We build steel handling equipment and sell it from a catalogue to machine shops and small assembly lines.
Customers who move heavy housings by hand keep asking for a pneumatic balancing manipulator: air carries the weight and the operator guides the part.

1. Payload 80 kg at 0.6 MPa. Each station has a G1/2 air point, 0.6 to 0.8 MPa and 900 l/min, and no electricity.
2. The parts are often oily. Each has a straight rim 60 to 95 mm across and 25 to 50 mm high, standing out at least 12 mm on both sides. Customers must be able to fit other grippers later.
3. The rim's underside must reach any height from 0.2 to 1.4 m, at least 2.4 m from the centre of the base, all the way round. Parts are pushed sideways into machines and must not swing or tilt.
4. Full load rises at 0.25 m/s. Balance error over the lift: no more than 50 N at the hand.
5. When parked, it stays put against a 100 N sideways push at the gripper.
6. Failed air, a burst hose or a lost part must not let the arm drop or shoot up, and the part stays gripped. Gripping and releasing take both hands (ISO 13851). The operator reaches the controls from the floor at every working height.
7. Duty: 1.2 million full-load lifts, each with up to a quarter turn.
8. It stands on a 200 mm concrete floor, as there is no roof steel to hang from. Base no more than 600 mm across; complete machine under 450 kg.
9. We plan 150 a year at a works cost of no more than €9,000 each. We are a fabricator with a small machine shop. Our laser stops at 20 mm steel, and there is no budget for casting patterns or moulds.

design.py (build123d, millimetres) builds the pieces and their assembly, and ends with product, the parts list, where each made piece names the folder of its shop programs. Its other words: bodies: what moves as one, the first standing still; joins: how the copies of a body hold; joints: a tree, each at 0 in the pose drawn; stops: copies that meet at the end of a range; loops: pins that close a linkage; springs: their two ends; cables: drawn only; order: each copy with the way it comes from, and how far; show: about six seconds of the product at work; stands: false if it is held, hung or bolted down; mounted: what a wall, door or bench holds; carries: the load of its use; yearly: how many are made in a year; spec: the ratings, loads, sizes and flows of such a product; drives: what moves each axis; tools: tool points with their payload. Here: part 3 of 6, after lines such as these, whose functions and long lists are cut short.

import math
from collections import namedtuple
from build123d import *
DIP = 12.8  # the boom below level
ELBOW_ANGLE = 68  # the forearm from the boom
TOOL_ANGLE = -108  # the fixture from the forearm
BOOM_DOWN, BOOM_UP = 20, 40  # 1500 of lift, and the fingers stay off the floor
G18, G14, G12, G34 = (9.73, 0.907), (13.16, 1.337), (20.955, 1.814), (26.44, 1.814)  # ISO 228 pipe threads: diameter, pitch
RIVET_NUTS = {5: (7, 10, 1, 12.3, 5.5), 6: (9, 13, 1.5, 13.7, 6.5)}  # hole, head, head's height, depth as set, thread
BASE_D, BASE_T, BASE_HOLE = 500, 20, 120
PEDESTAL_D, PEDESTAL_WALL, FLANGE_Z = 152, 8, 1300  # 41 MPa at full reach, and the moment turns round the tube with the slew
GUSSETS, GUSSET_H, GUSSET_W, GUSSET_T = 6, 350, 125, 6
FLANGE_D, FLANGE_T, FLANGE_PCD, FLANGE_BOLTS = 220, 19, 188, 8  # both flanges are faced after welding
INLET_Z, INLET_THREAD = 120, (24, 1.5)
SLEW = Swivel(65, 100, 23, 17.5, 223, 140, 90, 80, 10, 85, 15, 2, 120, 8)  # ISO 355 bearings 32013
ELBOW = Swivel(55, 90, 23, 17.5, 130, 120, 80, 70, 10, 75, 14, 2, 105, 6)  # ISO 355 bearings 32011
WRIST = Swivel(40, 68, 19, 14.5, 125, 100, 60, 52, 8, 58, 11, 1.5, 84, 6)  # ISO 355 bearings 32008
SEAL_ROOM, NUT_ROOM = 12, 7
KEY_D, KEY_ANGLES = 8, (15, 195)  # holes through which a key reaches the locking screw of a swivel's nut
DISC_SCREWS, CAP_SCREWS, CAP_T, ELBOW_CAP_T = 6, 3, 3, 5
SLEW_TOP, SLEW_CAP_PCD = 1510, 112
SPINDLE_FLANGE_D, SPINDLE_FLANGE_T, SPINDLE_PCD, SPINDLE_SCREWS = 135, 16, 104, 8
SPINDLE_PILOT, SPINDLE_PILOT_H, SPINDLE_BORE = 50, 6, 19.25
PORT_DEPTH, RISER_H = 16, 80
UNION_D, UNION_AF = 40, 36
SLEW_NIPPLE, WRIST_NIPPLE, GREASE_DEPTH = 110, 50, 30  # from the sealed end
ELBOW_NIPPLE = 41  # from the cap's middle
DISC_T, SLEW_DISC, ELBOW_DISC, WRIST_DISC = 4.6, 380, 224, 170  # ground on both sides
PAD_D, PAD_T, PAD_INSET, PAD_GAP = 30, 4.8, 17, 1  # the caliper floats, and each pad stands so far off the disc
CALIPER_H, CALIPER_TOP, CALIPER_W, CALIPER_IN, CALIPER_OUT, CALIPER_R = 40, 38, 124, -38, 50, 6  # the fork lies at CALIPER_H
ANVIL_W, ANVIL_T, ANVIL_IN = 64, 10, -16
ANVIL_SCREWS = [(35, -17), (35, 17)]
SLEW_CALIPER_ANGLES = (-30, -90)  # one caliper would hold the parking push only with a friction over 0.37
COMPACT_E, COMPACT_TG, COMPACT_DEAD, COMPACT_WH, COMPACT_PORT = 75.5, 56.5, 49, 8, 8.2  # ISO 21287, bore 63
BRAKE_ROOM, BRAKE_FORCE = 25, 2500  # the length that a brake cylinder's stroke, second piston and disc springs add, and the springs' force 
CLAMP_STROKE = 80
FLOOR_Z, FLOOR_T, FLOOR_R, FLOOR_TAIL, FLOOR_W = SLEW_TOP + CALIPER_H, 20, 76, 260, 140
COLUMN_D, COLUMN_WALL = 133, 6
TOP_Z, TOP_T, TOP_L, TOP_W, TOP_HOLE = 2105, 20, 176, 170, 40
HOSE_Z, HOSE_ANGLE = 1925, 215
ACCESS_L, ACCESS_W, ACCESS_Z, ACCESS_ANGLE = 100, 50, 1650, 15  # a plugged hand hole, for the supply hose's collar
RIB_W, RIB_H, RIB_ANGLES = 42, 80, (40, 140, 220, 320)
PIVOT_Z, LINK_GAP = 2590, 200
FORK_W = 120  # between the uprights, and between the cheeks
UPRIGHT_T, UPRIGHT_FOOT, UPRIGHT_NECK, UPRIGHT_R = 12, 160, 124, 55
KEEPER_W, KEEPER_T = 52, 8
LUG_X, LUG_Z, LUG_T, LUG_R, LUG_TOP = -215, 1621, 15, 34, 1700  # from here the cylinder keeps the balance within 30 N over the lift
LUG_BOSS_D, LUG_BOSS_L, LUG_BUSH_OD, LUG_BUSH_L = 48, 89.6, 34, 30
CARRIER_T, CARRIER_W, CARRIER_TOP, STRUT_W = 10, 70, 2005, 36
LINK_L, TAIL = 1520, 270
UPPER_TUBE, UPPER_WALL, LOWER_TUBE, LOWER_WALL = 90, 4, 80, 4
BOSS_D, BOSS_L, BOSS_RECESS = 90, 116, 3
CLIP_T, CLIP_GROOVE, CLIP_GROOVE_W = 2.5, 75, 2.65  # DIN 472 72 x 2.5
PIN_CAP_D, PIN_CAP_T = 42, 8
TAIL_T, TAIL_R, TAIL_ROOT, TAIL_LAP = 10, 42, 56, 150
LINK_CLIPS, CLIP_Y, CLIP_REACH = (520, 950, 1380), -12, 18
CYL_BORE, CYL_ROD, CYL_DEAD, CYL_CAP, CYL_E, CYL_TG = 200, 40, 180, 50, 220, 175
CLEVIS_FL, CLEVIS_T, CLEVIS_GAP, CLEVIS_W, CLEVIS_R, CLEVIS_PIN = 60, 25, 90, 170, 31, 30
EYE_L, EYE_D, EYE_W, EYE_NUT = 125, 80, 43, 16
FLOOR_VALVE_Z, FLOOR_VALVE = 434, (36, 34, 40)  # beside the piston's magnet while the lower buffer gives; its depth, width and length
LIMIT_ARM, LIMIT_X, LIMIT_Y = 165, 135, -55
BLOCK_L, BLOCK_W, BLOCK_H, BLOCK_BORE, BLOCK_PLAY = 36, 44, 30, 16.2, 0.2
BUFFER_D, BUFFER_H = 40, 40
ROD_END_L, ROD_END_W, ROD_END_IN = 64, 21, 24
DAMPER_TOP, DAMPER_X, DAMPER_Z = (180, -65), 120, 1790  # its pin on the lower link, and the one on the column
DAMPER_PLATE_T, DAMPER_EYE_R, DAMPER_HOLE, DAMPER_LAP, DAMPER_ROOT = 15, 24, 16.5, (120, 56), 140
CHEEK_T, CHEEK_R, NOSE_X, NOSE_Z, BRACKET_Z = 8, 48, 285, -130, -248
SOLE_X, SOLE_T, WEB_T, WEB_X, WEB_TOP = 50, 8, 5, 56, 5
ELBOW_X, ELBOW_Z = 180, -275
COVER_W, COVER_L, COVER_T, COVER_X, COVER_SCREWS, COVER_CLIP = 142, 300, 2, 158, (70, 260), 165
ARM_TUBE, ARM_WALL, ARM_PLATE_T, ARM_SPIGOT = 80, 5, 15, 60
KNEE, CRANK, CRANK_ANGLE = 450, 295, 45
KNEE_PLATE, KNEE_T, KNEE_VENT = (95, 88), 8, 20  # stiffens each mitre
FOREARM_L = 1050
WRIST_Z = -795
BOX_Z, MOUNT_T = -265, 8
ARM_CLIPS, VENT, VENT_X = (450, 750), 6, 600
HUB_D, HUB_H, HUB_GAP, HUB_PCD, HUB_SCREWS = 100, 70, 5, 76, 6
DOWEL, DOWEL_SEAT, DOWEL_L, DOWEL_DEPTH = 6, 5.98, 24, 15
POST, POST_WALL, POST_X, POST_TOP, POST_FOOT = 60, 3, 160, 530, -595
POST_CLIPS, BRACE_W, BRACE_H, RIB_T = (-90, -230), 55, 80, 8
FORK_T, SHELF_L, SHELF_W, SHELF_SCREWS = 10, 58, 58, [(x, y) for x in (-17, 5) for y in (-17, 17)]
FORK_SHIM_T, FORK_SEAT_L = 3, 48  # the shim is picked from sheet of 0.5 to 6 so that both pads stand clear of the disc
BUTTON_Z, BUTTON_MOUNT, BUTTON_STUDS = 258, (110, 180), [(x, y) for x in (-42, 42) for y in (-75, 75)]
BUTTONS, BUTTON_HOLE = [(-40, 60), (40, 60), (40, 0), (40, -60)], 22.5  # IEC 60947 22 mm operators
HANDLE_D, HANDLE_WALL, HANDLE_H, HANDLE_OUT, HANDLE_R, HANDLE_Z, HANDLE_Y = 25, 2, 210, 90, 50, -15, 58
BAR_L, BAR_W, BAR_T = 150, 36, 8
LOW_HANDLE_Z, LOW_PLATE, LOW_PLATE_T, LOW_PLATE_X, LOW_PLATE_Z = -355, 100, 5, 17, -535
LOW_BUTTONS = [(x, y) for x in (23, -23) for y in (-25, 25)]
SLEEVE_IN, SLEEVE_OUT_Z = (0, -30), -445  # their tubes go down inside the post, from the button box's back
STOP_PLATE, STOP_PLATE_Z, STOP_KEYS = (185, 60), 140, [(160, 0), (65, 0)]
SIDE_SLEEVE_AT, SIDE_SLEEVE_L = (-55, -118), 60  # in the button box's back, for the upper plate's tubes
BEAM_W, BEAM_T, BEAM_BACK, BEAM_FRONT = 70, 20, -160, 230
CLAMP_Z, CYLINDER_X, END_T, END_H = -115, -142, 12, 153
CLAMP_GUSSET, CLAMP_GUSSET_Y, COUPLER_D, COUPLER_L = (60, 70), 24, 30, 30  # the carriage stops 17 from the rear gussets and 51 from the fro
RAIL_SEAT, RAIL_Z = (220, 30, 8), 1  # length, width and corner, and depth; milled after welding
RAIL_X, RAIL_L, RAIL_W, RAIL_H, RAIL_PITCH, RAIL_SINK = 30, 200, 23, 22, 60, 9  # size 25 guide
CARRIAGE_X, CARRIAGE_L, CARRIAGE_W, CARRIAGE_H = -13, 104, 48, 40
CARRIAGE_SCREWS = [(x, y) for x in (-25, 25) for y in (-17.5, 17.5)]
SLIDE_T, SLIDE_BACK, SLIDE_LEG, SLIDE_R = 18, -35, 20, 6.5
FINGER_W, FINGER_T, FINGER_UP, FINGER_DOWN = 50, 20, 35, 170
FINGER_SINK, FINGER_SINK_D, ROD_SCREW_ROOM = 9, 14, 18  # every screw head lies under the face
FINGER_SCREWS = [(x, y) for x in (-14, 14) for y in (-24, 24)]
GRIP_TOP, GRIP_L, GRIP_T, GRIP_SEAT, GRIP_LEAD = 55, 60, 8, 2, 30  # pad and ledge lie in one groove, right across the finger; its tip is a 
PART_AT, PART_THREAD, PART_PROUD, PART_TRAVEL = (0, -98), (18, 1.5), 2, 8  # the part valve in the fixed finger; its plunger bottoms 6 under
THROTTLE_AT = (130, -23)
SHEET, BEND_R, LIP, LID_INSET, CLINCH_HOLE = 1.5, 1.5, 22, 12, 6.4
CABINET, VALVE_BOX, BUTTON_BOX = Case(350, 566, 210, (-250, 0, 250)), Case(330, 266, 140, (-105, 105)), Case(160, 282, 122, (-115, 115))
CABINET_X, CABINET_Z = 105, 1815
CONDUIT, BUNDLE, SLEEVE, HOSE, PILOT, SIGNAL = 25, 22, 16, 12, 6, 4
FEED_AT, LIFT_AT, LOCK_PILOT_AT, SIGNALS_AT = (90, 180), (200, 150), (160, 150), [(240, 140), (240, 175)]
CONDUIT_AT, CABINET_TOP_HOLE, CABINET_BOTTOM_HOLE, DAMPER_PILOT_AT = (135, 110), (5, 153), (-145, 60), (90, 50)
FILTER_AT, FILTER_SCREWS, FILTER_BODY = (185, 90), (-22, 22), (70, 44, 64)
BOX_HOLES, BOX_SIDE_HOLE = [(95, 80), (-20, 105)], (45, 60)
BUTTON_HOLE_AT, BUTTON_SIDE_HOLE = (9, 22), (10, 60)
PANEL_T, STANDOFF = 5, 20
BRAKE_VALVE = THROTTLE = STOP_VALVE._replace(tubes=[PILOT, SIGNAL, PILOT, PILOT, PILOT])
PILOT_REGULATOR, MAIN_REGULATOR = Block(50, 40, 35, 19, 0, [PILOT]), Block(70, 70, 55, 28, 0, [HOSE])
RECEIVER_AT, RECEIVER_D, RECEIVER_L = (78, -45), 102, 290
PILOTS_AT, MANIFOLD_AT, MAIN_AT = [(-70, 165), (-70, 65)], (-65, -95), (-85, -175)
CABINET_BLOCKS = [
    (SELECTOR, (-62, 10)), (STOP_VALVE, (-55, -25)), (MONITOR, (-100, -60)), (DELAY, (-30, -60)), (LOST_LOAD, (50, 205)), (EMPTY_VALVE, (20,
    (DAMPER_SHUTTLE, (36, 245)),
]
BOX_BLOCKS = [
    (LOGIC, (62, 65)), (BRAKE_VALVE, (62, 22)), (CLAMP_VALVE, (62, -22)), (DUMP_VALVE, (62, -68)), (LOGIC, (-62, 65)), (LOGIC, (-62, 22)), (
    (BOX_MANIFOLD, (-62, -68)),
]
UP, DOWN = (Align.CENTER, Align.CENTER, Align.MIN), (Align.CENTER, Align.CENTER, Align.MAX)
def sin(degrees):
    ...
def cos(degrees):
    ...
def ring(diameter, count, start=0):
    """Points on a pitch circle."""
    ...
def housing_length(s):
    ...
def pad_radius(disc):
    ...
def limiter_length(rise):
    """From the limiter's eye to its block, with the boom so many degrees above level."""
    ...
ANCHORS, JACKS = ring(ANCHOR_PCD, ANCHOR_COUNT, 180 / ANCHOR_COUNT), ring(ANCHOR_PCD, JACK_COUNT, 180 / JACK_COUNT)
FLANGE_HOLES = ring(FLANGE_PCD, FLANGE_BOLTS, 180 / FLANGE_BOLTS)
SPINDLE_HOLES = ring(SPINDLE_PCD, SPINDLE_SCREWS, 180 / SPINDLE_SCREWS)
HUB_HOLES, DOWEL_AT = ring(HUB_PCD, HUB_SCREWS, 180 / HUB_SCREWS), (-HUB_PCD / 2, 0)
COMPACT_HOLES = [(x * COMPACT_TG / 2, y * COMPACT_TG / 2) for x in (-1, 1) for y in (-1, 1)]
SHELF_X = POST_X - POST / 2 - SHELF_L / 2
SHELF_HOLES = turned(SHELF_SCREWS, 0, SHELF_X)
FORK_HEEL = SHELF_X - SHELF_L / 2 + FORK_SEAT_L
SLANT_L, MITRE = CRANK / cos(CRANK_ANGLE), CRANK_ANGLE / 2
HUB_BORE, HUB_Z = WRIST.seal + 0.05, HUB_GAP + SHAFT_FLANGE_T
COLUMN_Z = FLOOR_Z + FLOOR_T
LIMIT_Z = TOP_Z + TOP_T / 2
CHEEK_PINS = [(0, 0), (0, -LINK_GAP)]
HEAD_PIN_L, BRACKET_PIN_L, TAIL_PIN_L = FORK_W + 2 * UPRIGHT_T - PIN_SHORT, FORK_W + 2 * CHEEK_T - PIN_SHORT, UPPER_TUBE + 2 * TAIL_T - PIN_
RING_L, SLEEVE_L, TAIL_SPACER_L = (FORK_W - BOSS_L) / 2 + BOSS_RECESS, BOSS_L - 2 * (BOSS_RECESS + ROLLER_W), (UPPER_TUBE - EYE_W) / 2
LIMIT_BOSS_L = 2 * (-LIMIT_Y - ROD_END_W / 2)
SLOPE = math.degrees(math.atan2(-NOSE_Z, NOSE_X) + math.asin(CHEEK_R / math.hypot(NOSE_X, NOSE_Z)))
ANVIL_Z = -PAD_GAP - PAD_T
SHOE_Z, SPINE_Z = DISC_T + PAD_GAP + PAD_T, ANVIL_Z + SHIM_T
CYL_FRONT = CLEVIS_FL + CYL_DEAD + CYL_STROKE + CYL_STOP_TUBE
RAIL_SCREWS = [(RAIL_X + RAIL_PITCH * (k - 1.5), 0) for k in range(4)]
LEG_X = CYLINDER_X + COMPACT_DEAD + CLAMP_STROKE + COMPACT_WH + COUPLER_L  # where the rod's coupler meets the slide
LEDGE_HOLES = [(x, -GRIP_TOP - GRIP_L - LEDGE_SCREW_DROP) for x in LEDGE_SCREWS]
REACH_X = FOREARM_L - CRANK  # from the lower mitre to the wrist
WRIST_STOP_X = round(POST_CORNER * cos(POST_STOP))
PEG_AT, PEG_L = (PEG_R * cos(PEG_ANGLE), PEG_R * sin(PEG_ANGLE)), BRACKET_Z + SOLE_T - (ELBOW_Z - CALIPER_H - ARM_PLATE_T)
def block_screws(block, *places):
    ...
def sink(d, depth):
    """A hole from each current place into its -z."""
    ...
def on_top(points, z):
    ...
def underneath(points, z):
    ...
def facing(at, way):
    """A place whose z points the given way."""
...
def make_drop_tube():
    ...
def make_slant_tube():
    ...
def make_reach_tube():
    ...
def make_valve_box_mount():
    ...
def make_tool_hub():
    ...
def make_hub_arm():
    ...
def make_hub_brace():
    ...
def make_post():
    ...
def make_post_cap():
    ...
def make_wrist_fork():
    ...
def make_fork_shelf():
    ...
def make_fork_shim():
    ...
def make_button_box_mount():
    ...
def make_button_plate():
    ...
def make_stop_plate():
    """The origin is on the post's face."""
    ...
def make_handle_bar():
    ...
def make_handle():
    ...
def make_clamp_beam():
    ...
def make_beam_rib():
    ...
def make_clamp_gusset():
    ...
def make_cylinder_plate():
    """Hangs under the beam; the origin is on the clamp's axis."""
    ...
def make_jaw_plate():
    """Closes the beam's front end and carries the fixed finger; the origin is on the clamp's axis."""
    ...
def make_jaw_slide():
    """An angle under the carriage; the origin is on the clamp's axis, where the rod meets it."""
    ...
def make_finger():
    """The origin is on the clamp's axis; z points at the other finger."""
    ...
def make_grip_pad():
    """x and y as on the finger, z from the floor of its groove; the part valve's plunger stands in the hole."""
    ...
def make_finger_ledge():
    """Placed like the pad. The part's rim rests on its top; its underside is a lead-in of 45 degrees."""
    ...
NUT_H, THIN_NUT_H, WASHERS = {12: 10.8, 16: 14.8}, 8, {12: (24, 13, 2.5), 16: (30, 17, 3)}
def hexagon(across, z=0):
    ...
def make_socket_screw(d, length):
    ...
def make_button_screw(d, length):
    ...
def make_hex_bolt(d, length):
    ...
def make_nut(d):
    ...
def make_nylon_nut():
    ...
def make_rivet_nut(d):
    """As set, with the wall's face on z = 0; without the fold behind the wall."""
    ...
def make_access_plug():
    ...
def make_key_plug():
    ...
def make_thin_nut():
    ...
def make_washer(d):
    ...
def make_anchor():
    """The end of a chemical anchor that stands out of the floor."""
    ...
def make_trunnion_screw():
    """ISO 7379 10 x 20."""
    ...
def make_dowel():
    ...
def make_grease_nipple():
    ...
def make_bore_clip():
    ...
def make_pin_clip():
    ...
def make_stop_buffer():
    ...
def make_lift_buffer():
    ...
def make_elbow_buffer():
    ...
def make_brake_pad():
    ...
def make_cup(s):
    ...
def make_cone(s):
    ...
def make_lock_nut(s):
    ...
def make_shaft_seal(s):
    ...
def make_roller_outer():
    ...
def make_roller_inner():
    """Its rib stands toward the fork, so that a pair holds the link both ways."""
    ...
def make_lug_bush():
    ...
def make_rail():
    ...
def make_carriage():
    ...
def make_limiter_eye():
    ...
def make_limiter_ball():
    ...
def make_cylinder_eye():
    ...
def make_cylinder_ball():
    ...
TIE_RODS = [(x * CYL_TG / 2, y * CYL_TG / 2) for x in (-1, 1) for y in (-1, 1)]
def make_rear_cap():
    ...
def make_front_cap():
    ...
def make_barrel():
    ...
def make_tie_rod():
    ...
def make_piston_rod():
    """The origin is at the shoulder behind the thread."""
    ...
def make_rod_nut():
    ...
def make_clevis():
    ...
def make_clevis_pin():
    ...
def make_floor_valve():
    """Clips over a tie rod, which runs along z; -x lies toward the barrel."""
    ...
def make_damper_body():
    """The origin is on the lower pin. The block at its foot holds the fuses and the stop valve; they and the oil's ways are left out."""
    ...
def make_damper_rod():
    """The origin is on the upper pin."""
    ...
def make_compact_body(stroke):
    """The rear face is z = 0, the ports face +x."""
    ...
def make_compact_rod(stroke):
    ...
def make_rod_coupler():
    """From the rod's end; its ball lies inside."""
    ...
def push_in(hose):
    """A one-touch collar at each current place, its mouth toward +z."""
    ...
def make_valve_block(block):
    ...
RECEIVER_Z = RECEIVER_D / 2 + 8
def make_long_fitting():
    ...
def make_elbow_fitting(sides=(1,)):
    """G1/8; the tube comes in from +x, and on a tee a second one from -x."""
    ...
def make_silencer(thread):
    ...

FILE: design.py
def make_lock_valve():
    """The last of the three on the cylinder's port; both tubes come in from +x."""
    with BuildPart() as valve:
        Cylinder(G34[0] / 2, 14, align=DOWN)
        Box(40, 40, 62, align=UP)
        chamfer(valve.edges().filter_by(Axis.Z), 4)
        for z, hose in ((20, HOSE), (48, PILOT)):
            with Locations(facing((20, 0, z), (1, 0, 0))):
                push_in(hose)
        with Locations((0, 0, 20)):
            sink(10, 34)
        with Locations(facing((20, 0, 20), (1, 0, 0))):
            sink(10, 24)
    return valve.part


ADAPTOR_W, ADAPTOR_H, FUSE_H = 40, 44, 40
ADAPTOR_PORTS = [Location(Plane(origin=(x * ADAPTOR_W / 2, y * ADAPTOR_W / 2, 20), x_dir=(0, 0, 1), z_dir=(x, y, 0))) for x, y in ((0, -1), (-1, 0))]


def port_passage(height):
    """A G3/4 stud under a body, a G3/4 socket on top, and the bore between them."""
    Cylinder(G34[0] / 2, 14, align=DOWN)
    with Locations((0, 0, height)):
        sink(G34[0], PORT_DEPTH)
        sink(16, height + 14)


def make_port_adaptor():
    with BuildPart() as adaptor:
        Box(ADAPTOR_W, ADAPTOR_W, ADAPTOR_H, align=UP)
        chamfer(adaptor.edges().filter_by(Axis.Z), 4)
        port_passage(ADAPTOR_H)
        with Locations(*ADAPTOR_PORTS):
            sink(G18[0], 7.5)
            sink(5, ADAPTOR_W / 2)
    return adaptor.part


def make_speed_fuse():
    with BuildPart() as fuse:
        extrude(hexagon(36), FUSE_H)
        port_passage(FUSE_H)
    return fuse.part


STUD_VALVE, STUD_NECK, STUD_PITCH = 24, 5, 14
HOLDING, SENSING = [PILOT, SIGNAL], [SIGNAL] * 2


def stud_mouths(tubes):
    return [facing((STUD_VALVE / 2, STUD_PITCH * (k - (len(tubes) - 1) / 2), STUD_NECK + STUD_VALVE / 2), (1, 0, 0)) for k in range(len(tubes))]


def make_stud_valve(tubes, socket=False, override=False):
    """A banjo valve on a G1/8 stud; its tubes come in from +x. The socket on top is open to the stud."""
    top = STUD_NECK + STUD_VALVE
    with BuildPart() as valve:
        Cylinder(G18[0] / 2, 6, align=DOWN)
        extrude(hexagon(13), STUD_NECK)
        with Locations((0, 0, top)):
            Box(STUD_VALVE, STUD_PITCH * len(tubes), STUD_VALVE, align=DOWN)
        for mouth, hose in zip(stud_mouths(tubes), tubes):
            with Locations(mouth):
                push_in(hose)
        if override:
            with Locations(facing((-STUD_VALVE / 2, 0, top - STUD_VALVE / 2), (-1, 0, 0))):
                Cylinder(5, 6, align=UP)
        with underneath([(0, 0)], -6):
            sink(4, top + 6 if socket else top - 6)
        if socket:
            with Locations((0, 0, top)):
                sink(G18[0], 7.5)
    return valve.part


PART_BODY, PART_NOSE, PLUNGER_D, PLUNGER_COLLAR, PLUNGER_HEAD = 30, 14, 8, 12, 16
PART_MOUTHS = [facing((-PART_BODY / 2, y, -PART_BODY / 2), (-1, 0, 0)) for y in (-7, 7)]


def make_part_valve():
    """Screws into the fixed finger from behind."""
    with BuildPart() as valve:
        Box(PART_BODY, PART_BODY, PART_BODY, align=DOWN)
        Cylinder(PART_THREAD[0] / 2, PART_NOSE, align=UP)
        with Locations((0, 0, PART_NOSE)):
            sink(PLUNGER_D + 0.1, PART_NOSE + 4)
        with Locations((0, 0, -4)):
            sink(PLUNGER_COLLAR + 0.1, 4 + PART_TRAVEL)
        with Locations(*PART_MOUTHS):
            push_in(SIGNAL)
    return valve.part


def make_part_plunger():
    """Its dome stands just beyond the pad. The part pushes it flush and bears on the rubber, so the clamp's force never reaches its stop."""
    tip, head = FINGER_T + GRIP_T + PART_PROUD, PLUNGER_HEAD / 2
    with BuildPart() as plunger:
        with BuildSketch(Plane.XZ):
            with BuildLine():
                Polyline(
                    (0, tip), (0, -8), (PLUNGER_COLLAR / 2, -8), (PLUNGER_COLLAR / 2, -4), (PLUNGER_D / 2, -4), (PLUNGER_D / 2, tip - 7), (head, tip - 7), (head, tip - 4),
                )
                TangentArc((0, tip), (head, tip - 4), tangent=(1, 0))
            make_face()
        revolve(axis=Axis.Z)
    return plunger.part


def make_inlet_connector():
    with BuildPart() as connector:
        Cylinder(INLET_THREAD[0] / 2, 22, align=DOWN)
        extrude(hexagon(30), 18)
        Cylinder(5, 50, mode=Mode.SUBTRACT)
        with Locations((0, 0, 18)):
            sink(G12[0], 12)
        with underneath([(0, 0)], -22):
            sink(HOSE, 18)
    return connector.part


def make_inlet_valve():
    """The pipe's axis is z, the male end's shoulder is on z = 0, the stem points to +x."""
    with BuildPart() as body:
        Cylinder(G12[0] / 2, 10.5, align=DOWN)
        Cylinder(12, 36, align=UP)
        extrude(hexagon(25, 24.5), 13)
        with Locations(facing((19, 0, 13.5), (1, 0, 0))):
            Cylinder(5, 19, align=DOWN)
            sink(5.1, 19)
        Cylinder(5, 80, mode=Mode.SUBTRACT)
        with Locations((0, 0, 37.5)):
            sink(G12[0], 11)
        with Locations((0, 0, 13.5)):
            Sphere(7.55, mode=Mode.SUBTRACT)
    return body.part


def make_inlet_handle():
    """Ball, stem and T handle about the ball's centre; the stem is z, the bore x."""
    with BuildPart() as handle:
        Sphere(7.5)
        Cylinder(2.5, 20, align=UP)
        Cylinder(5, 20, rotation=(0, 90, 0), mode=Mode.SUBTRACT)
        with BuildSketch(Plane.XY.offset(19.3)):
            Circle(5)
            SlotOverall(26, 5.5)
        extrude(amount=11)
    return handle.part


UNION_L = 75


def make_union_rotor():
    with BuildPart() as rotor:
        revolve(half_section([(5, 12), (G12[0] / 2, 12), (G12[0] / 2, 0), (14, 0), (14, -2.5), (10, -2.5), (10, -40), (5, -40)]), Axis.Z)
    return rotor.part


def make_union_body():
    with BuildPart() as body:
        revolve(
            half_section(
                [
                    (10.02, -2.5), (14.5, -2.5), (14.5, -0.5), (UNION_D / 2 + 4, -0.5), (UNION_D / 2 + 4, -2.4), (UNION_D / 2, -2.4), (UNION_D / 2, -55),
                    (11, -58), (11, -UNION_L), (HOSE / 2, -UNION_L), (HOSE / 2, -57), (5, -57), (5, -40), (10.02, -40),
                ],
            ),
            Axis.Z,
        )
        Box(UNION_AF, 2 * UNION_D, 3 * UNION_L, mode=Mode.INTERSECT)
    return body.part


def make_push_button():
    with BuildPart() as button:
        revolve(half_section([(0, -14), (11, -14), (11, 0), (15, 0), (15, 9), (12.5, 10), (12, 7), (11.5, 12), (0, 13)]), Axis.Z)
    return button.part


def make_stop_button():
    with BuildPart() as button:
        revolve(half_section([(0, -14), (11, -14), (11, 0), (15, 0), (15, 9), (11, 10), (11, 20), (20, 20), (20, 26), (15, 31), (0, 33)]), Axis.Z)
    return button.part


BUTTON_VALVE_H = 42
BUTTON_MOUTHS = [(x, y) for y in (-9, 9) for x in (-7.5, 7.5)]  # inlet, tee, outlet, exhaust; a stop valve has the first three, and its tee is at the outlet


def make_button_valve(mouths):
    """Screws on behind the lid; its ports face +z."""
    with BuildPart() as valve:
        Box(30, 36, BUTTON_VALVE_H, align=UP)
        with underneath([(0, 0)], 0):
            sink(22, 15)
        with on_top(BUTTON_MOUTHS[:mouths], BUTTON_VALVE_H):
            push_in(SIGNAL)
    return valve.part


# Where each link stands

WORLD, FLIP = Location(), Rot(180, 0, 0)


def standing(y, x=0, z=0):
    """A flat piece set on edge: its y is up, and it reaches from y toward the viewer."""
    return Pos(x, y, z) * Rot(90, 0, 0)


def both_sides(y, x=0, z=0):
    """The near and the far face at y from the middle, each with its z outward."""
    return [Pos(x, -y, z) * Rot(90, 0, 0), Pos(x, y, z) * Rot(-90, 0, 0)]


def frame(origin, x, z):
    return Location(Plane(origin=origin, x_dir=x, z_dir=z))


def at(place, points, z=0):
    return [place * Pos(x, y, z) for x, y in points]


def under(place, points, z=0):
    return [p * FLIP for p in at(place, points, z)]


def spot(place, x=0, y=0, z=0):
    return [round(v, 4) for v in (place * Pos(x, y, z)).position]


def way(place, x=0, y=0, z=1):
    return [round(v, 7) for v in ((place * Pos(x, y, z)).position - place.position).normalized()]


def aimed(start, end):
    """At start, with z toward end, leaning about y."""
    return Pos(start) * Rot(0, math.degrees(math.atan2(end[0] - start[0], end[2] - start[2])), 0)


UPPER = Pos(0, 0, PIVOT_Z) * Rot(0, DIP, 0)
LOWER = Pos(0, 0, PIVOT_Z - LINK_GAP) * Rot(0, DIP, 0)
BRACKET = Pos(LINK_L * cos(DIP), 0, PIVOT_Z - LINK_L * sin(DIP))
PIVOTS = [UPPER, UPPER * Pos(LINK_L, 0, 0), LOWER, LOWER * Pos(LINK_L, 0, 0)]
TAIL_END = UPPER * Pos(-TAIL, 0, 0)
COVER = BRACKET * Rot(0, SLOPE, 0) * Pos(0, 0, CHEEK_R)
FOREARM = BRACKET * Pos(ELBOW_X, 0, ELBOW_Z - CALIPER_H) * Rot(0, 0, ELBOW_ANGLE)
REACH = FOREARM * Pos(CRANK, 0, -KNEE - CRANK)
KNEES = [FOREARM * Pos(0, 0, -KNEE) * Rot(0, 180 - MITRE, 0), REACH * Rot(0, 90 + MITRE, 0)]
TOOL = FOREARM * Pos(FOREARM_L, 0, WRIST_Z) * Rot(0, 0, TOOL_ANGLE)
CLAMP = TOOL * Pos(POST_X, 0, POST_FOOT - BEAM_T)
A1, A3, A4 = Pos(0, 0, SLEW_TOP), BRACKET * Pos(ELBOW_X, 0, ELBOW_Z) * FLIP, FOREARM * Pos(FOREARM_L, 0, WRIST_Z) * FLIP
SLEW_END, ELBOW_END, WRIST_END = [place * Pos(0, 0, -housing_length(s)) * FLIP for place, s in ((A1, SLEW), (A3, ELBOW), (A4, WRIST))]
HUB = TOOL * FLIP * Pos(0, 0, HUB_Z)
FORK_Z = housing_length(WRIST) + CALIPER_H
CALIPERS = [A1 * Rot(0, 0, SLEW_CALIPER_ANGLES[0]) * Pos(pad_radius(SLEW_DISC), 0, 0),
            FOREARM * Pos(0, 0, CALIPER_H) * Rot(0, 0, 180) * FLIP * Pos(pad_radius(ELBOW_DISC), 0, 0),
            TOOL * Pos(0, 0, housing_length(WRIST)) * Rot(0, 0, 180) * Pos(pad_radius(WRIST_DISC), 0, 0),
            A1 * Rot(0, 0, SLEW_CALIPER_ANGLES[1]) * Pos(pad_radius(SLEW_DISC), 0, 0)]
BRAKE_REARS = [c * Pos(0, 0, CALIPER_TOP + COMPACT_DEAD + BRAKE_ROOM) * FLIP for c in CALIPERS]
UNION = A1 * Pos(0, 0, journals(SLEW)[0][1])
INLET = frame((0, PEDESTAL_D / 2, INLET_Z), (0, 0, 1), (0, 1, 0))
INLET_BALL = INLET * Pos(0, 0, 18 + 13.5) * Rot(0, 90, 0)

CYLINDER = aimed((LUG_X, 0, LUG_Z), spot(TAIL_END))
CYLINDER_L = (TAIL_END.position - CYLINDER.position).length
EYE = CYLINDER * Pos(0, 0, CYLINDER_L)
FRONT_PORT, REAR_PORT = [CYLINDER * frame((0, CYL_E / 2, z), (0, 0, -1), (0, 1, 0)) for z in (CYL_FRONT - CYL_CAP / 2, CLEVIS_FL + CYL_CAP / 2)]
FUSE, LIFT_LOCK = FRONT_PORT * Pos(0, 0, ADAPTOR_H), FRONT_PORT * Pos(0, 0, ADAPTOR_H + FUSE_H)
LOWERING, SET_DOWN = [FRONT_PORT * side for side in ADAPTOR_PORTS]
FLOOR_CLIP = CYLINDER * Pos(*TIE_RODS[1], FLOOR_VALVE_Z) * Rot(0, 0, 135)

LIMIT_PIN = LOWER * Pos(LIMIT_ARM, LIMIT_Y, 0)
BLOCK = aimed((LIMIT_X, LIMIT_Y, LIMIT_Z), spot(LIMIT_PIN))
LIMITER = BLOCK * Pos(0, 0, limiter_length(-DIP))
BUFFERS = [LIMITER * Pos(0, 0, BLOCK_H / 2 - limiter_length(-BOOM_DOWN)), LIMITER * Pos(0, 0, -BLOCK_H / 2 - limiter_length(BOOM_UP)) * FLIP]

DAMPER_Y = LOWER_TUBE / 2 - WASHERS[16][2] - ROD_END_W / 2
DAMPER_PINS = [Pos(DAMPER_X, DAMPER_Y, DAMPER_Z), LOWER * Pos(DAMPER_TOP[0], DAMPER_Y, DAMPER_TOP[1])]
DAMPER = aimed(*[spot(pin) for pin in DAMPER_PINS])
DAMPER_ENDS = [DAMPER * FLIP, DAMPER * Pos(0, 0, (DAMPER_PINS[1].position - DAMPER.position).length)]
DAMPER_SEATS = [pin * side for pin, side in zip(DAMPER_PINS, both_sides(ROD_END_W / 2))]  # the face of each ball that lies toward its plate

CAB = frame((CABINET_X, COLUMN_D / 2 + CARRIER_T, CABINET_Z), (-1, 0, 0), (0, 1, 0))
VBOX = FOREARM * frame((ARM_TUBE / 2 + MOUNT_T, 0, BOX_Z), (0, 1, 0), (1, 0, 0))
BBOX = TOOL * frame((POST_X, -POST / 2 - MOUNT_T, BUTTON_Z), (1, 0, 0), (0, -1, 0))
BOXES = [(CAB, CABINET), (VBOX, VALVE_BOX), (BBOX, BUTTON_BOX)]
CAB_PANEL, BOX_PANEL = [box * Pos(0, 0, SHEET + STANDOFF + PANEL_T) for box in (CAB, VBOX)]
RECEIVER = CAB_PANEL * Pos(*RECEIVER_AT)
RECEIVER_IN, RECEIVER_OUT = [RECEIVER * frame((0, side * RECEIVER_L / 2, RECEIVER_Z), (1, 0, 0), (0, side, 0)) for side in (-1, 1)]
FILTER = CAB * frame((-CABINET.w / 2, *FILTER_AT), (0, 0, 1), (-1, 0, 0))
CAB_MANIFOLD = CAB_PANEL * Pos(*MANIFOLD_AT)
IN_CABINET = [(CAB_PANEL * Pos(*place), block) for block, place in CABINET_BLOCKS]
IN_BOX = [(BOX_PANEL * Pos(*place), block) for block, place in BOX_BLOCKS]
PILOTS, MAIN = at(CAB_PANEL, PILOTS_AT), CAB_PANEL * Pos(*MAIN_AT)
LOW = TOOL * frame((POST_X + LOW_PLATE_X, (POST + LOW_PLATE) / 2, LOW_PLATE_Z), (0, 1, 0), (1, 0, 0))
STOP_PLATES = [TOOL * frame((POST_X + LOW_PLATE_X, side * POST / 2, z), (0, side, 0), (1, 0, 0)) for side, z in ((1, STOP_PLATE_Z), (-1, LOW_PLATE_Z))]
# Clamp, release, load, brake, enable and stop, at the main handles and at the low one
KEYS = [at(BBOX, BUTTONS, BUTTON_BOX.d + SHEET) + at(STOP_PLATES[0], STOP_KEYS, LOW_PLATE_T), at(LOW, LOW_BUTTONS, LOW_PLATE_T) + at(STOP_PLATES[1], STOP_KEYS, LOW_PLATE_T)]
KEY_VALVES = [under(BBOX, BUTTONS, BUTTON_BOX.d) + under(STOP_PLATES[0], STOP_KEYS), under(LOW, LOW_BUTTONS) + under(STOP_PLATES[1], STOP_KEYS)]
CLAMP_THROTTLE = CLAMP * Pos(*THROTTLE_AT, BEAM_T)


def across(x):
    """On the clamp's axis, with z along it and y up."""
    return CLAMP * frame((x, 0, CLAMP_Z), (0, 1, 0), (1, 0, 0))


def box_top(box, case):
    return box * standing(case.h / 2 + SHEET, z=case.d / 2)


def box_bottom(box, case):
    return box * standing(-case.h / 2, z=case.d / 2)


def end_hole(box, case, side, hole):
    """The outer face of a box's top (1) or bottom (-1), with z outward."""
    return box * facing((hole[0], side * (case.h / 2 + SHEET), hole[1]), (0, side, 0))


def side_hole(box, case, side, hole):
    return box * facing((side * case.w / 2, *hole), (side, 0, 0))


def bearings(place, s):
    return [place * Pos(0, 0, -SEAL_ROOM - s.width), place * Pos(0, 0, s.width - SEAL_ROOM - s.span) * FLIP]


def nut_seat(place, s):
    return place * Rot(0, 0, KEY_ANGLES[0]) * Pos(0, 0, -SEAL_ROOM - s.span) * FLIP


def compact_port(rear, z, side=1):
    """A compact cylinder's port; an elbow in it points along the cylinder's y."""
    return rear * frame((COMPACT_E / 2, 0, z), (0, side, 0), (1, 0, 0))


CLAMP_REAR = across(CYLINDER_X) * Rot(0, 0, 180)
CLAMP_LOCK, CLAMP_FRONT = [compact_port(CLAMP_REAR, z, -1) for z in (COMPACT_PORT, COMPACT_DEAD + CLAMP_STROKE - COMPACT_PORT)]
GRIP_VALVE = CLAMP_LOCK * Pos(0, 0, STUD_NECK + STUD_VALVE)
ELBOWS = [compact_port(rear, COMPACT_DEAD + BRAKE_ROOM - COMPACT_PORT, -1) for rear in BRAKE_REARS] + [CLAMP_FRONT]
FINGERS = [across(LEG_X + SLIDE_LEG), across(BEAM_FRONT) * Rot(0, 180, 0)]
PART_VALVE = FINGERS[1] * Pos(*PART_AT)
GROOVES = [finger * Pos(0, 0, FINGER_T - GRIP_SEAT) for finger in FINGERS]
CLAMP_GUSSETS = [
    CLAMP * Pos(x, 0, 0) * Rot(0, 0, a) * Pos(0, side * CLAMP_GUSSET_Y - RIB_T / 2, 0) * Rot(-90, 0, 0) for x, a in ((CYLINDER_X, 0), (BEAM_FRONT, 180)) for side in (-1, 1)
]

COLUMN_HOLE = Rot(0, 0, HOSE_ANGLE) * Pos(0, 0, HOSE_Z)
ACCESS = Rot(0, 0, ACCESS_ANGLE) * frame((COLUMN_D / 2, 0, ACCESS_Z), (0, 0, 1), (1, 0, 0))
KEY_PLUGS = [place * hole for place, s in ((A3, ELBOW), (A4, WRIST)) for hole in key_holes(s, s.housing)]
SIGNAL_HOLES = [side_hole(CAB, CABINET, 1, hole) for hole in SIGNALS_AT]
POST_HOLES = [BBOX * Pos(*SLEEVE_IN, SHEET), TOOL * facing((POST_X - POST / 2, 0, SLEEVE_OUT_Z), (-1, 0, 0))]
CONDUIT_HOLES = [end_hole(CAB, CABINET, 1, CONDUIT_AT), end_hole(VBOX, VALVE_BOX, 1, BOX_HOLES[0])]
BUNDLE_HOLES = [end_hole(VBOX, VALVE_BOX, -1, BOX_HOLES[0]), end_hole(BBOX, BUTTON_BOX, -1, BUTTON_HOLE_AT)]
HOSE_HOLES = [side_hole(CAB, CABINET, -1, FEED_AT), side_hole(CAB, CABINET, 1, LIFT_AT), end_hole(CAB, CABINET, 1, CABINET_TOP_HOLE),
              end_hole(VBOX, VALVE_BOX, 1, BOX_HOLES[1]), BBOX * Pos(*SIDE_SLEEVE_AT) * FLIP]
PILOT_HOLES = [side_hole(CAB, CABINET, 1, LOCK_PILOT_AT), end_hole(CAB, CABINET, -1, CABINET_BOTTOM_HOLE), side_hole(VBOX, VALVE_BOX, 1, BOX_SIDE_HOLE),
               side_hole(BBOX, BUTTON_BOX, -1, BUTTON_SIDE_HOLE), side_hole(CAB, CABINET, -1, DAMPER_PILOT_AT)]
CLIP_NUTS = [*at(UPPER, [(x, CLIP_Y) for x in LINK_CLIPS], UPPER_TUBE / 2),
             *[REACH * frame((x - CRANK, ARM_TUBE / 2, CLIP_REACH / 2), (-1, 0, 0), (0, 1, 0)) for x in ARM_CLIPS],
             *[TOOL * frame((POST_X - CLIP_REACH / 2, -POST / 2, z), (0, 0, 1), (0, -1, 0)) for z in POST_CLIPS]]
ON_NUTS = [place * Pos(0, 0, RIVET_NUTS[5][2]) for place in CLIP_NUTS]
HOSE_CLIPS, BUNDLE_CLIPS, SLEEVE_CLIP = [*ON_NUTS[:3], COVER * Pos(COVER_CLIP, CLIP_Y, COVER_T)], ON_NUTS[3:6], ON_NUTS[6]
NIPPLES = [
    A1 * facing((0, SLEW.housing / 2, -SLEW_NIPPLE), (0, 1, 0)), ELBOW_END * Pos(0, ELBOW_NIPPLE, ELBOW_CAP_T),
    A4 * facing((WRIST.housing / 2, 0, -WRIST_NIPPLE), (1, 0, 0)),
]
STOP_NUTS = [REACH * p for p in both_sides(ARM_TUBE / 2, REACH_X - WRIST_STOP_X)]
PEG = FOREARM * Pos(*PEG_AT, -ARM_PLATE_T)
KEEPERS = both_sides(FORK_W / 2 + UPRIGHT_T, z=PIVOT_Z - LINK_GAP / 2)
PIN_CAPS = [BRACKET * p for _, z in CHEEK_PINS for p in both_sides(FORK_W / 2 + CHEEK_T, z=z)] + [TAIL_END * p for p in both_sides(UPPER_TUBE / 2 + TAIL_T)]
GAUGES = [*[p * Pos(0, 0, PILOT_REGULATOR.h) for p in PILOTS], FILTER * Pos(0, 0, FILTER_BODY[2])]


def copies(places, piece):
    return [place * piece for place in places]


def screws_of(block, places):
    return [p for place in places for p in at(place, block_screws(block, (0, 0)), block.h)]


if __name__ == "__main__":
    assembly = Compound(children=[
        WORLD * make_base_plate(),  # Base plate-1
        *copies([Rot(0, 0, 360 * k / GUSSETS) * standing(GUSSET_T / 2, PEDESTAL_D / 2, BASE_T) for k in range(GUSSETS)], make_base_gusset()),  # Base gusset
        Pos(0, 0, BASE_T) * make_pedestal_tube(),  # Pedestal tube-1
        Pos(0, 0, FLANGE_Z - FLANGE_T) * make_pedestal_flange(),  # Pedestal flange-1
        *copies(at(WORLD, ANCHORS), make_anchor()),  # Anchor
        *copies(at(WORLD, ANCHORS, BASE_T), make_washer(16)),  # Anchor washer
        *copies(at(WORLD, ANCHORS, BASE_T + WASHERS[16][2]), make_nut(16)),  # Anchor nut
        *copies(at(WORLD, JACKS, 40), make_hex_bolt(16, 40)),  # Jack screw
        *copies(at(WORLD, JACKS, BASE_T), make_thin_nut()),  # Jack nut
        INLET * make_inlet_connector(),  # Inlet connector-1
        INLET * Pos(0, 0, 18) * make_inlet_valve(),  # Inlet valve-1
        INLET_BALL * make_inlet_handle(),  # Inlet handle-1

        A1 * make_slew_housing(),  # Slew housing-1
        Pos(0, 0, FLANGE_Z) * make_slew_flange(),  # Slew flange-1
        *copies(at(WORLD, FLANGE_HOLES, FLANGE_Z + FLANGE_T), make_hex_bolt(12, 60)),  # Flange bolt
        *copies(under(WORLD, FLANGE_HOLES, FLANGE_Z - FLANGE_T), make_washer(12)),  # Flange washer
        *copies(under(WORLD, FLANGE_HOLES, FLANGE_Z - FLANGE_T - WASHERS[12][2]), make_nylon_nut()),  # Flange nut
        *copies(bearings(A1, SLEW), make_cup(SLEW)),  # Slew cup
        *copies(bearings(A1, SLEW), make_cone(SLEW)),  # Slew cone
        bearings(A1, SLEW)[0] * FLIP * make_slew_spacer(),  # Slew spacer-1
        A1 * make_shaft_seal(SLEW),  # Slew seal-1
        A1 * make_slew_disc(),  # Slew disc-1
        *copies(at(A1, ring(SLEW.pcd, DISC_SCREWS), DISC_T), make_button_screw(8, 16)),  # Slew disc screw
        A1 * make_slew_spindle(),  # Slew spindle-1
        *copies(under(A1, SPINDLE_HOLES, CALIPER_H - SPINDLE_FLANGE_T), make_socket_screw(12, 35)),  # Spindle screw
        nut_seat(A1, SLEW) * make_lock_nut(SLEW),  # Slew nut-1
        UNION * make_union_rotor(),  # Union rotor-1
        UNION * make_union_body(),  # Union body-1
        SLEW_END * make_slew_cap(),  # Slew cap-1
        *copies(at(SLEW_END, ring(SLEW_CAP_PCD, CAP_SCREWS), CAP_T) + at(ELBOW_END, ring(ELBOW.pcd, CAP_SCREWS, 180), ELBOW_CAP_T), make_button_screw(5, 12)),  # Cap screw
        *copies(NIPPLES, make_grease_nipple()),  # Grease nipple
        A1 * Pos(0, 0, CALIPER_H + SPINDLE_PILOT_H) * make_long_fitting(),  # Long fitting-1

        Pos(0, 0, FLOOR_Z) * make_head_floor(),  # Head floor-1
        Pos(0, 0, COLUMN_Z) * Rot(0, 0, HOSE_ANGLE) * make_head_column(),  # Head column-1
        Pos(0, 0, TOP_Z) * make_head_top(),  # Head top-1
        *copies([Rot(0, 0, a) * Pos(COLUMN_D / 2, -RIB_T / 2, TOP_Z) * Rot(-90, 0, 0) for a in RIB_ANGLES], make_head_rib()),  # Head rib
        *copies([standing(y, z=TOP_Z + TOP_T) for y in (-FORK_W / 2, FORK_W / 2 + UPRIGHT_T)], make_upright()),  # Upright
        standing(LUG_T / 2, z=COLUMN_Z) * make_cylinder_lug(),  # Cylinder lug-1
        standing(LUG_BOSS_L / 2, LUG_X, LUG_Z) * make_lug_boss(),  # Lug boss-1
        *copies(both_sides(LUG_BOSS_L / 2 - LUG_BUSH_L, LUG_X, LUG_Z), make_lug_bush()),  # Lug bush
        standing(COLUMN_D / 2 + CARRIER_T) * make_cabinet_carrier(),  # Cabinet carrier-1
        ACCESS * make_access_plug(),  # Access plug-1
        *copies([p * standing(HEAD_PIN_L / 2) for p in PIVOTS[::2]], make_head_pin()),  # Head pin
        *copies(KEEPERS, make_keeper_plate()),  # Keeper plate
        *copies([p for k in KEEPERS for p in at(k, [(0, -LINK_GAP / 2), (0, LINK_GAP / 2)], KEEPER_T)] + [p * Pos(0, 0, PIN_CAP_T) for p in PIN_CAPS], make_button_screw(10, 25)),  # Pin screw

        UPPER * make_upper_tube(),  # Upper tube-1
        LOWER * make_lower_tube(),  # Lower tube-1
        *copies([p * standing(BOSS_L / 2) for p in PIVOTS], make_link_boss()),  # Link boss
        *copies([UPPER * standing(y) for y in (-UPPER_TUBE / 2, UPPER_TUBE / 2 + TAIL_T)], make_tail_plate()),  # Tail plate
        *copies([p * side for p in PIVOTS for side in both_sides(SLEEVE_L / 2 - CLIP_T)], make_bore_clip()),  # Bore clip
        *copies([p * side for p in PIVOTS for side in both_sides(SLEEVE_L / 2)], make_roller_outer()),  # Link bearing outer
        *copies([p * side for p in PIVOTS for side in both_sides(SLEEVE_L / 2)], make_roller_inner()),  # Link bearing inner
        *copies([p * standing(SLEEVE_L / 2) for p in PIVOTS], make_spacer_sleeve()),  # Spacer sleeve
        *copies([p * side for p in PIVOTS for side in both_sides(BOSS_L / 2 - BOSS_RECESS)], make_pivot_washer()),  # Pivot washer
        TAIL_END * standing(TAIL_PIN_L / 2) * make_tail_pin(),  # Tail pin-1
        *copies([TAIL_END * side for side in both_sides(EYE_W / 2)], make_tail_spacer()),  # Tail spacer
        *copies(PIN_CAPS, make_pin_cap()),  # Pin cap

        CYLINDER * Pos(0, 0, CLEVIS_FL + CYL_CAP) * make_barrel(),  # Cylinder barrel-1
        CYLINDER * make_rear_cap(),  # Cylinder rear cap-1
        CYLINDER * make_front_cap(),  # Cylinder front cap-1
        *copies(at(CYLINDER, TIE_RODS, CLEVIS_FL + CYL_CAP / 2), make_tie_rod()),  # Cylinder tie rod
        EYE * Pos(0, 0, -EYE_L - EYE_NUT) * make_piston_rod(),  # Piston rod-1
        EYE * Pos(0, 0, -EYE_L) * FLIP * make_rod_nut(),  # Rod nut-1
        EYE * make_cylinder_eye(),  # Cylinder eye-1
        EYE * make_cylinder_ball(),  # Cylinder eye ball-1
        CYLINDER * make_clevis(),  # Clevis-1
        *copies(under(CYLINDER, TIE_RODS, CLEVIS_FL - CLEVIS_T), make_socket_screw(16, 40)),  # Clevis screw
        CYLINDER * standing(0) * make_clevis_pin(),  # Clevis pin-1
        *copies([CYLINDER * side for side in both_sides(CLEVIS_W / 2)], make_pin_clip()),  # Pin clip
        FRONT_PORT * make_port_adaptor(),  # Port adaptor-1
        LOWERING * make_stud_valve(SENSING, override=True),  # Lowering valve-1
        SET_DOWN * make_stud_valve(SENSING),  # Set-down valve-1
        FUSE * make_speed_fuse(),  # Speed fuse-1
        LIFT_LOCK * make_lock_valve(),  # Lift lock valve-1
        REAR_PORT * make_silencer(G34),  # Cylinder silencer-1
        FLOOR_CLIP * make_floor_valve(),  # Floor valve-1

        LOWER * standing(LIMIT_BOSS_L / 2, LIMIT_ARM) * make_limiter_boss(),  # Limiter boss-1
        LIMIT_PIN * standing(-ROD_END_W / 2) * make_socket_screw(16, 50),  # Limiter screw-1
        LIMITER * make_limiter_eye(),  # Limiter eye-1
        LIMITER * make_limiter_ball(),  # Limiter ball-1
        LIMITER * Pos(0, 0, ROD_END_IN - ROD_END_L) * make_limiter_rod(),  # Limiter rod-1
        BLOCK * make_limiter_block(),  # Limiter block-1
        *copies([BLOCK * side for side in both_sides(BLOCK_W / 2 + 20)], make_trunnion_screw()),  # Trunnion screw
        *copies(BUFFERS, make_lift_buffer()),  # Lift buffer
        *copies([b * Pos(0, 0, BUFFER_H) for b in BUFFERS], make_washer(16)),  # Buffer washer
        *copies([b * Pos(0, 0, BUFFER_H + WASHERS[16][2]) for b in BUFFERS], make_nut(16)),  # Buffer nut
        *copies([b * Pos(0, 0, BUFFER_H + WASHERS[16][2] + NUT_H[16]) for b in BUFFERS] + [LIMITER * Pos(0, 0, -ROD_END_L) * FLIP], make_thin_nut()),  # Limiter lock nut

        standing(DAMPER_Y - ROD_END_W / 2 - WASHERS[16][2], z=DAMPER_Z) * make_damper_foot(),  # Damper foot-1
        LOWER * standing(LOWER_TUBE / 2 + DAMPER_PLATE_T) * make_damper_lug(),  # Damper lug-1
        DAMPER * make_damper_body(),  # Damper body-1
        DAMPER_ENDS[1] * make_damper_rod(),  # Damper rod-1
        *copies(DAMPER_ENDS, make_limiter_eye()),  # Damper eye
        *copies(DAMPER_ENDS, make_limiter_ball()),  # Damper ball
        *copies([end * Pos(0, 0, -ROD_END_L) * FLIP for end in DAMPER_ENDS], make_thin_nut()),  # Damper lock nut
        *copies(DAMPER_SEATS, make_washer(16)),  # Damper washer
        *copies([seat * Pos(0, 0, WASHERS[16][2] + DAMPER_PLATE_T) for seat in DAMPER_SEATS], make_socket_screw(16, 60)),  # Damper screw
        *copies([seat * Pos(0, 0, -ROD_END_W) * FLIP for seat in DAMPER_SEATS], make_nut(16)),  # Damper nut

        *copies([BRACKET * standing(y) for y in (-FORK_W / 2, FORK_W / 2 + CHEEK_T)], make_bracket_cheek()),  # Bracket cheek
        BRACKET * Pos(0, 0, BRACKET_Z) * make_bracket_sole(),  # Bracket sole-1
        BRACKET * Pos(WEB_X, 0, (WEB_TOP + BRACKET_Z + SOLE_T) / 2) * Rot(0, 90, 0) * make_bracket_web(),  # Bracket web-1
        BRACKET * Pos(NOSE_X - WEB_T, 0, (NOSE_Z + BRACKET_Z + SOLE_T) / 2) * Rot(0, 90, 0) * make_bracket_nose(),  # Bracket nose-1
        COVER * Pos(COVER_X, 0, 0) * make_bracket_cover(),  # Bracket cover-1
        *copies(at(COVER * Pos(COVER_X, 0, 0), cover_holes(), COVER_T), make_button_screw(4, 8)),  # Cover screw
        *copies([p * standing(BRACKET_PIN_L / 2) for p in PIVOTS[1::2]], make_bracket_pin()),  # Bracket pin
        A3 * make_elbow_housing(),  # Elbow housing-1
        *copies(bearings(A3, ELBOW), make_cup(ELBOW)),  # Elbow cup
        *copies(bearings(A3, ELBOW), make_cone(ELBOW)),  # Elbow cone
        bearings(A3, ELBOW)[0] * FLIP * make_elbow_spacer(),  # Elbow spacer-1
        A3 * make_shaft_seal(ELBOW),  # Elbow seal-1
        A3 * make_elbow_disc(),  # Elbow disc-1
        *copies(at(A3, ring(ELBOW.pcd, DISC_SCREWS), DISC_T) + at(WRIST_END, ring(WRIST.pcd, DISC_SCREWS), DISC_T), make_button_screw(6, 12)),  # Disc screw
        A3 * make_elbow_spindle(),  # Elbow spindle-1
        nut_seat(A3, ELBOW) * make_lock_nut(ELBOW),  # Elbow nut-1
        ELBOW_END * make_elbow_cap(),  # Elbow cap-1
        *copies(KEY_PLUGS, make_key_plug()),  # Key plug

        FOREARM * Pos(0, 0, -ARM_PLATE_T) * make_forearm_plate(),  # Forearm plate-1
        PEG * make_stop_peg(),  # Stop peg-1
        PEG * Pos(0, 0, PEG_L) * make_elbow_buffer(),  # Elbow buffer-1
        FOREARM * Pos(0, 0, -ARM_PLATE_T) * Rot(0, 90, 0) * make_drop_tube(),  # Drop tube-1
        FOREARM * Pos(0, 0, -KNEE) * Rot(0, CRANK_ANGLE, 0) * make_slant_tube(),  # Slant tube-1
        *copies([knee * Pos(0, 0, -KNEE_T / 2) for knee in KNEES], make_knee_plate()),  # Knee plate
        REACH * make_reach_tube(),  # Reach tube-1
        VBOX * Pos(0, 0, -MOUNT_T) * make_valve_box_mount(),  # Valve box mount-1
        A4 * make_wrist_housing(),  # Wrist housing-1
        *copies(bearings(A4, WRIST), make_cup(WRIST)),  # Wrist cup
        *copies(bearings(A4, WRIST), make_cone(WRIST)),  # Wrist cone
        bearings(A4, WRIST)[0] * FLIP * make_wrist_spacer(),  # Wrist spacer-1
        A4 * make_shaft_seal(WRIST),  # Wrist seal-1
        WRIST_END * make_wrist_disc(),  # Wrist disc-1
        *copies(STOP_NUTS, make_rivet_nut(6)),  # Stop nut
        *copies([place * Pos(0, 0, RIVET_NUTS[6][2]) for place in STOP_NUTS], make_stop_buffer()),  # Stop buffer
        TOOL * FLIP * make_tool_shaft(),  # Tool shaft-1
        nut_seat(A4, WRIST) * make_lock_nut(WRIST),  # Wrist nut-1
        *copies(at(HUB, HUB_HOLES, HUB_H), make_socket_screw(8, 80)),  # Hub screw
        HUB * Pos(*DOWEL_AT, -DOWEL_L / 2) * make_dowel(),  # Hub dowel-1

        HUB * make_tool_hub(),  # Tool hub-1
        TOOL * Pos(0, 0, -HUB_Z - HUB_H / 2) * make_hub_arm(),  # Hub arm-1
        TOOL * Pos(POST_X - POST / 2, 0, (POST - HUB_H) / 2 - HUB_Z) * Rot(0, 0, 180) * standing(RIB_T / 2) * make_hub_brace(),  # Hub brace-1
        TOOL * Pos(POST_X, 0, 0) * make_post(),  # Post-1
        TOOL * Pos(POST_X, 0, POST_TOP) * make_post_cap(),  # Post cap-1
        TOOL * Pos(SHELF_X, 0, FORK_Z - FORK_SHIM_T - FORK_T) * make_fork_shelf(),  # Fork shelf-1
        TOOL * Pos(FORK_HEEL - FORK_SEAT_L / 2, 0, FORK_Z - FORK_SHIM_T) * make_fork_shim(),  # Fork shim-1
        TOOL * Pos(0, 0, FORK_Z) * make_wrist_fork(),  # Wrist fork-1
        *copies(at(TOOL, SHELF_HOLES, FORK_Z + FORK_T), make_socket_screw(10, 25)),  # Fork screw
        BBOX * Pos(0, 0, -MOUNT_T) * make_button_box_mount(),  # Button box mount-1
        *copies([TOOL * frame((POST_X + POST / 2, 0, HANDLE_Z + side * HANDLE_H / 2), (0, 1, 0), (1, 0, 0)) for side in (-1, 1)], make_handle_bar()),  # Handle bar
        *copies([TOOL * standing(side * HANDLE_Y, POST_X + POST / 2 + BAR_T, HANDLE_Z) for side in (-1, 1)] + [TOOL * frame((POST_X, POST / 2, LOW_HANDLE_Z), (0, 1, 0), (1, 0, 0))], make_handle()),  # Handle
        LOW * make_button_plate(),  # Button plate-1
        *copies(STOP_PLATES, make_stop_plate()),  # Stop plate
        CLAMP * make_clamp_beam(),  # Clamp beam-1
        *copies([CLAMP * Rot(0, 0, a) * standing(RIB_T / 2, POST / 2, BEAM_T) for a in (0, 180)], make_beam_rib()),  # Beam rib
        across(CYLINDER_X - END_T) * make_cylinder_plate(),  # Cylinder plate-1
        across(BEAM_FRONT) * make_jaw_plate(),  # Jaw plate-1
        *copies(CLAMP_GUSSETS, make_clamp_gusset()),  # Clamp gusset
        CLAMP * Pos(RAIL_X, 0, RAIL_Z) * FLIP * make_rail(),  # Rail-1
        *copies(under(CLAMP, RAIL_SCREWS, RAIL_Z + RAIL_SINK - RAIL_H), make_socket_screw(6, 20)),  # Rail screw
        CLAMP * Pos(CARRIAGE_X, 0, RAIL_Z) * FLIP * make_carriage(),  # Carriage-1
        CLAMP * Pos(LEG_X, 0, CLAMP_Z) * make_jaw_slide(),  # Jaw slide-1
        *copies(under(CLAMP * Pos(CARRIAGE_X, 0, RAIL_Z), CARRIAGE_SCREWS, -CARRIAGE_H - SLIDE_T), make_socket_screw(6, 25)),  # Carriage screw
        CLAMP_REAR * make_compact_body(CLAMP_STROKE),  # Clamp cylinder-1
        CLAMP_REAR * make_compact_rod(CLAMP_STROKE),  # Clamp rod-1
        across(LEG_X - COUPLER_L) * make_rod_coupler(),  # Rod coupler-1
        *copies(under(CLAMP_REAR, COMPACT_HOLES, -END_T), make_socket_screw(8, 25)),  # Clamp cylinder screw
        *copies(FINGERS, make_finger()),  # Finger
        *copies(GROOVES, make_grip_pad()),  # Grip pad
        *copies(GROOVES, make_finger_ledge()),  # Finger ledge
        *copies([p for f in FINGERS for p in under(f, LEDGE_HOLES)], make_socket_screw(6, 25)),  # Ledge screw
        *copies([p for f in FINGERS for p in at(f, FINGER_SCREWS, FINGER_T - FINGER_SINK)], make_socket_screw(8, 25)),  # Finger screw
        FINGERS[0] * make_socket_screw(10, 35),  # Clamp rod screw-1
        PART_VALVE * make_part_valve(),  # Part valve-1
        PART_VALVE * make_part_plunger(),  # Part plunger-1
        CLAMP_LOCK * make_stud_valve(HOLDING, socket=True, override=True),  # Clamp lock valve-1
        GRIP_VALVE * make_stud_valve(SENSING),  # Grip valve-1
        CLAMP_THROTTLE * make_valve_block(THROTTLE),  # Clamp throttle-1
        *copies(screws_of(THROTTLE, [CLAMP_THROTTLE]), make_socket_screw(4, 40)),  # Throttle screw

        *copies(CALIPERS, make_caliper_body()),  # Caliper body
        *copies([c * Pos(0, 0, ANVIL_Z - ANVIL_T) for c in CALIPERS], make_caliper_anvil()),  # Caliper anvil
        *copies([c * Pos(0, 0, ANVIL_Z) for c in CALIPERS], make_caliper_shim()),  # Caliper shim
        *copies([p for c in CALIPERS for p in under(c, ANVIL_SCREWS, ANVIL_Z - ANVIL_T)], make_button_screw(10, 25)),  # Anvil screw

        *copies([c * Pos(0, 0, z) for c in CALIPERS for z in (ANVIL_Z, SHOE_Z - PAD_T)], make_brake_pad()),  # Brake pad
        *copies([c * Pos(0, 0, SHOE_Z) for c in CALIPERS], make_brake_shoe()),  # Brake shoe
        *copies(BRAKE_REARS, make_compact_body(BRAKE_ROOM)),  # Brake cylinder
        *copies(BRAKE_REARS, make_compact_rod(BRAKE_ROOM)),  # Brake rod
        *copies([p for rear in BRAKE_REARS for p in under(rear, COMPACT_HOLES)], make_socket_screw(6, 90)),  # Brake cylinder screw
        *copies([compact_port(rear, COMPACT_PORT) for rear in BRAKE_REARS], make_silencer(G18)),  # Brake breather
        ELBOWS[0] * make_elbow_fitting((1, -1)),  # Tee fitting-1
        *copies(ELBOWS[1:], make_elbow_fitting()),  # Elbow fitting
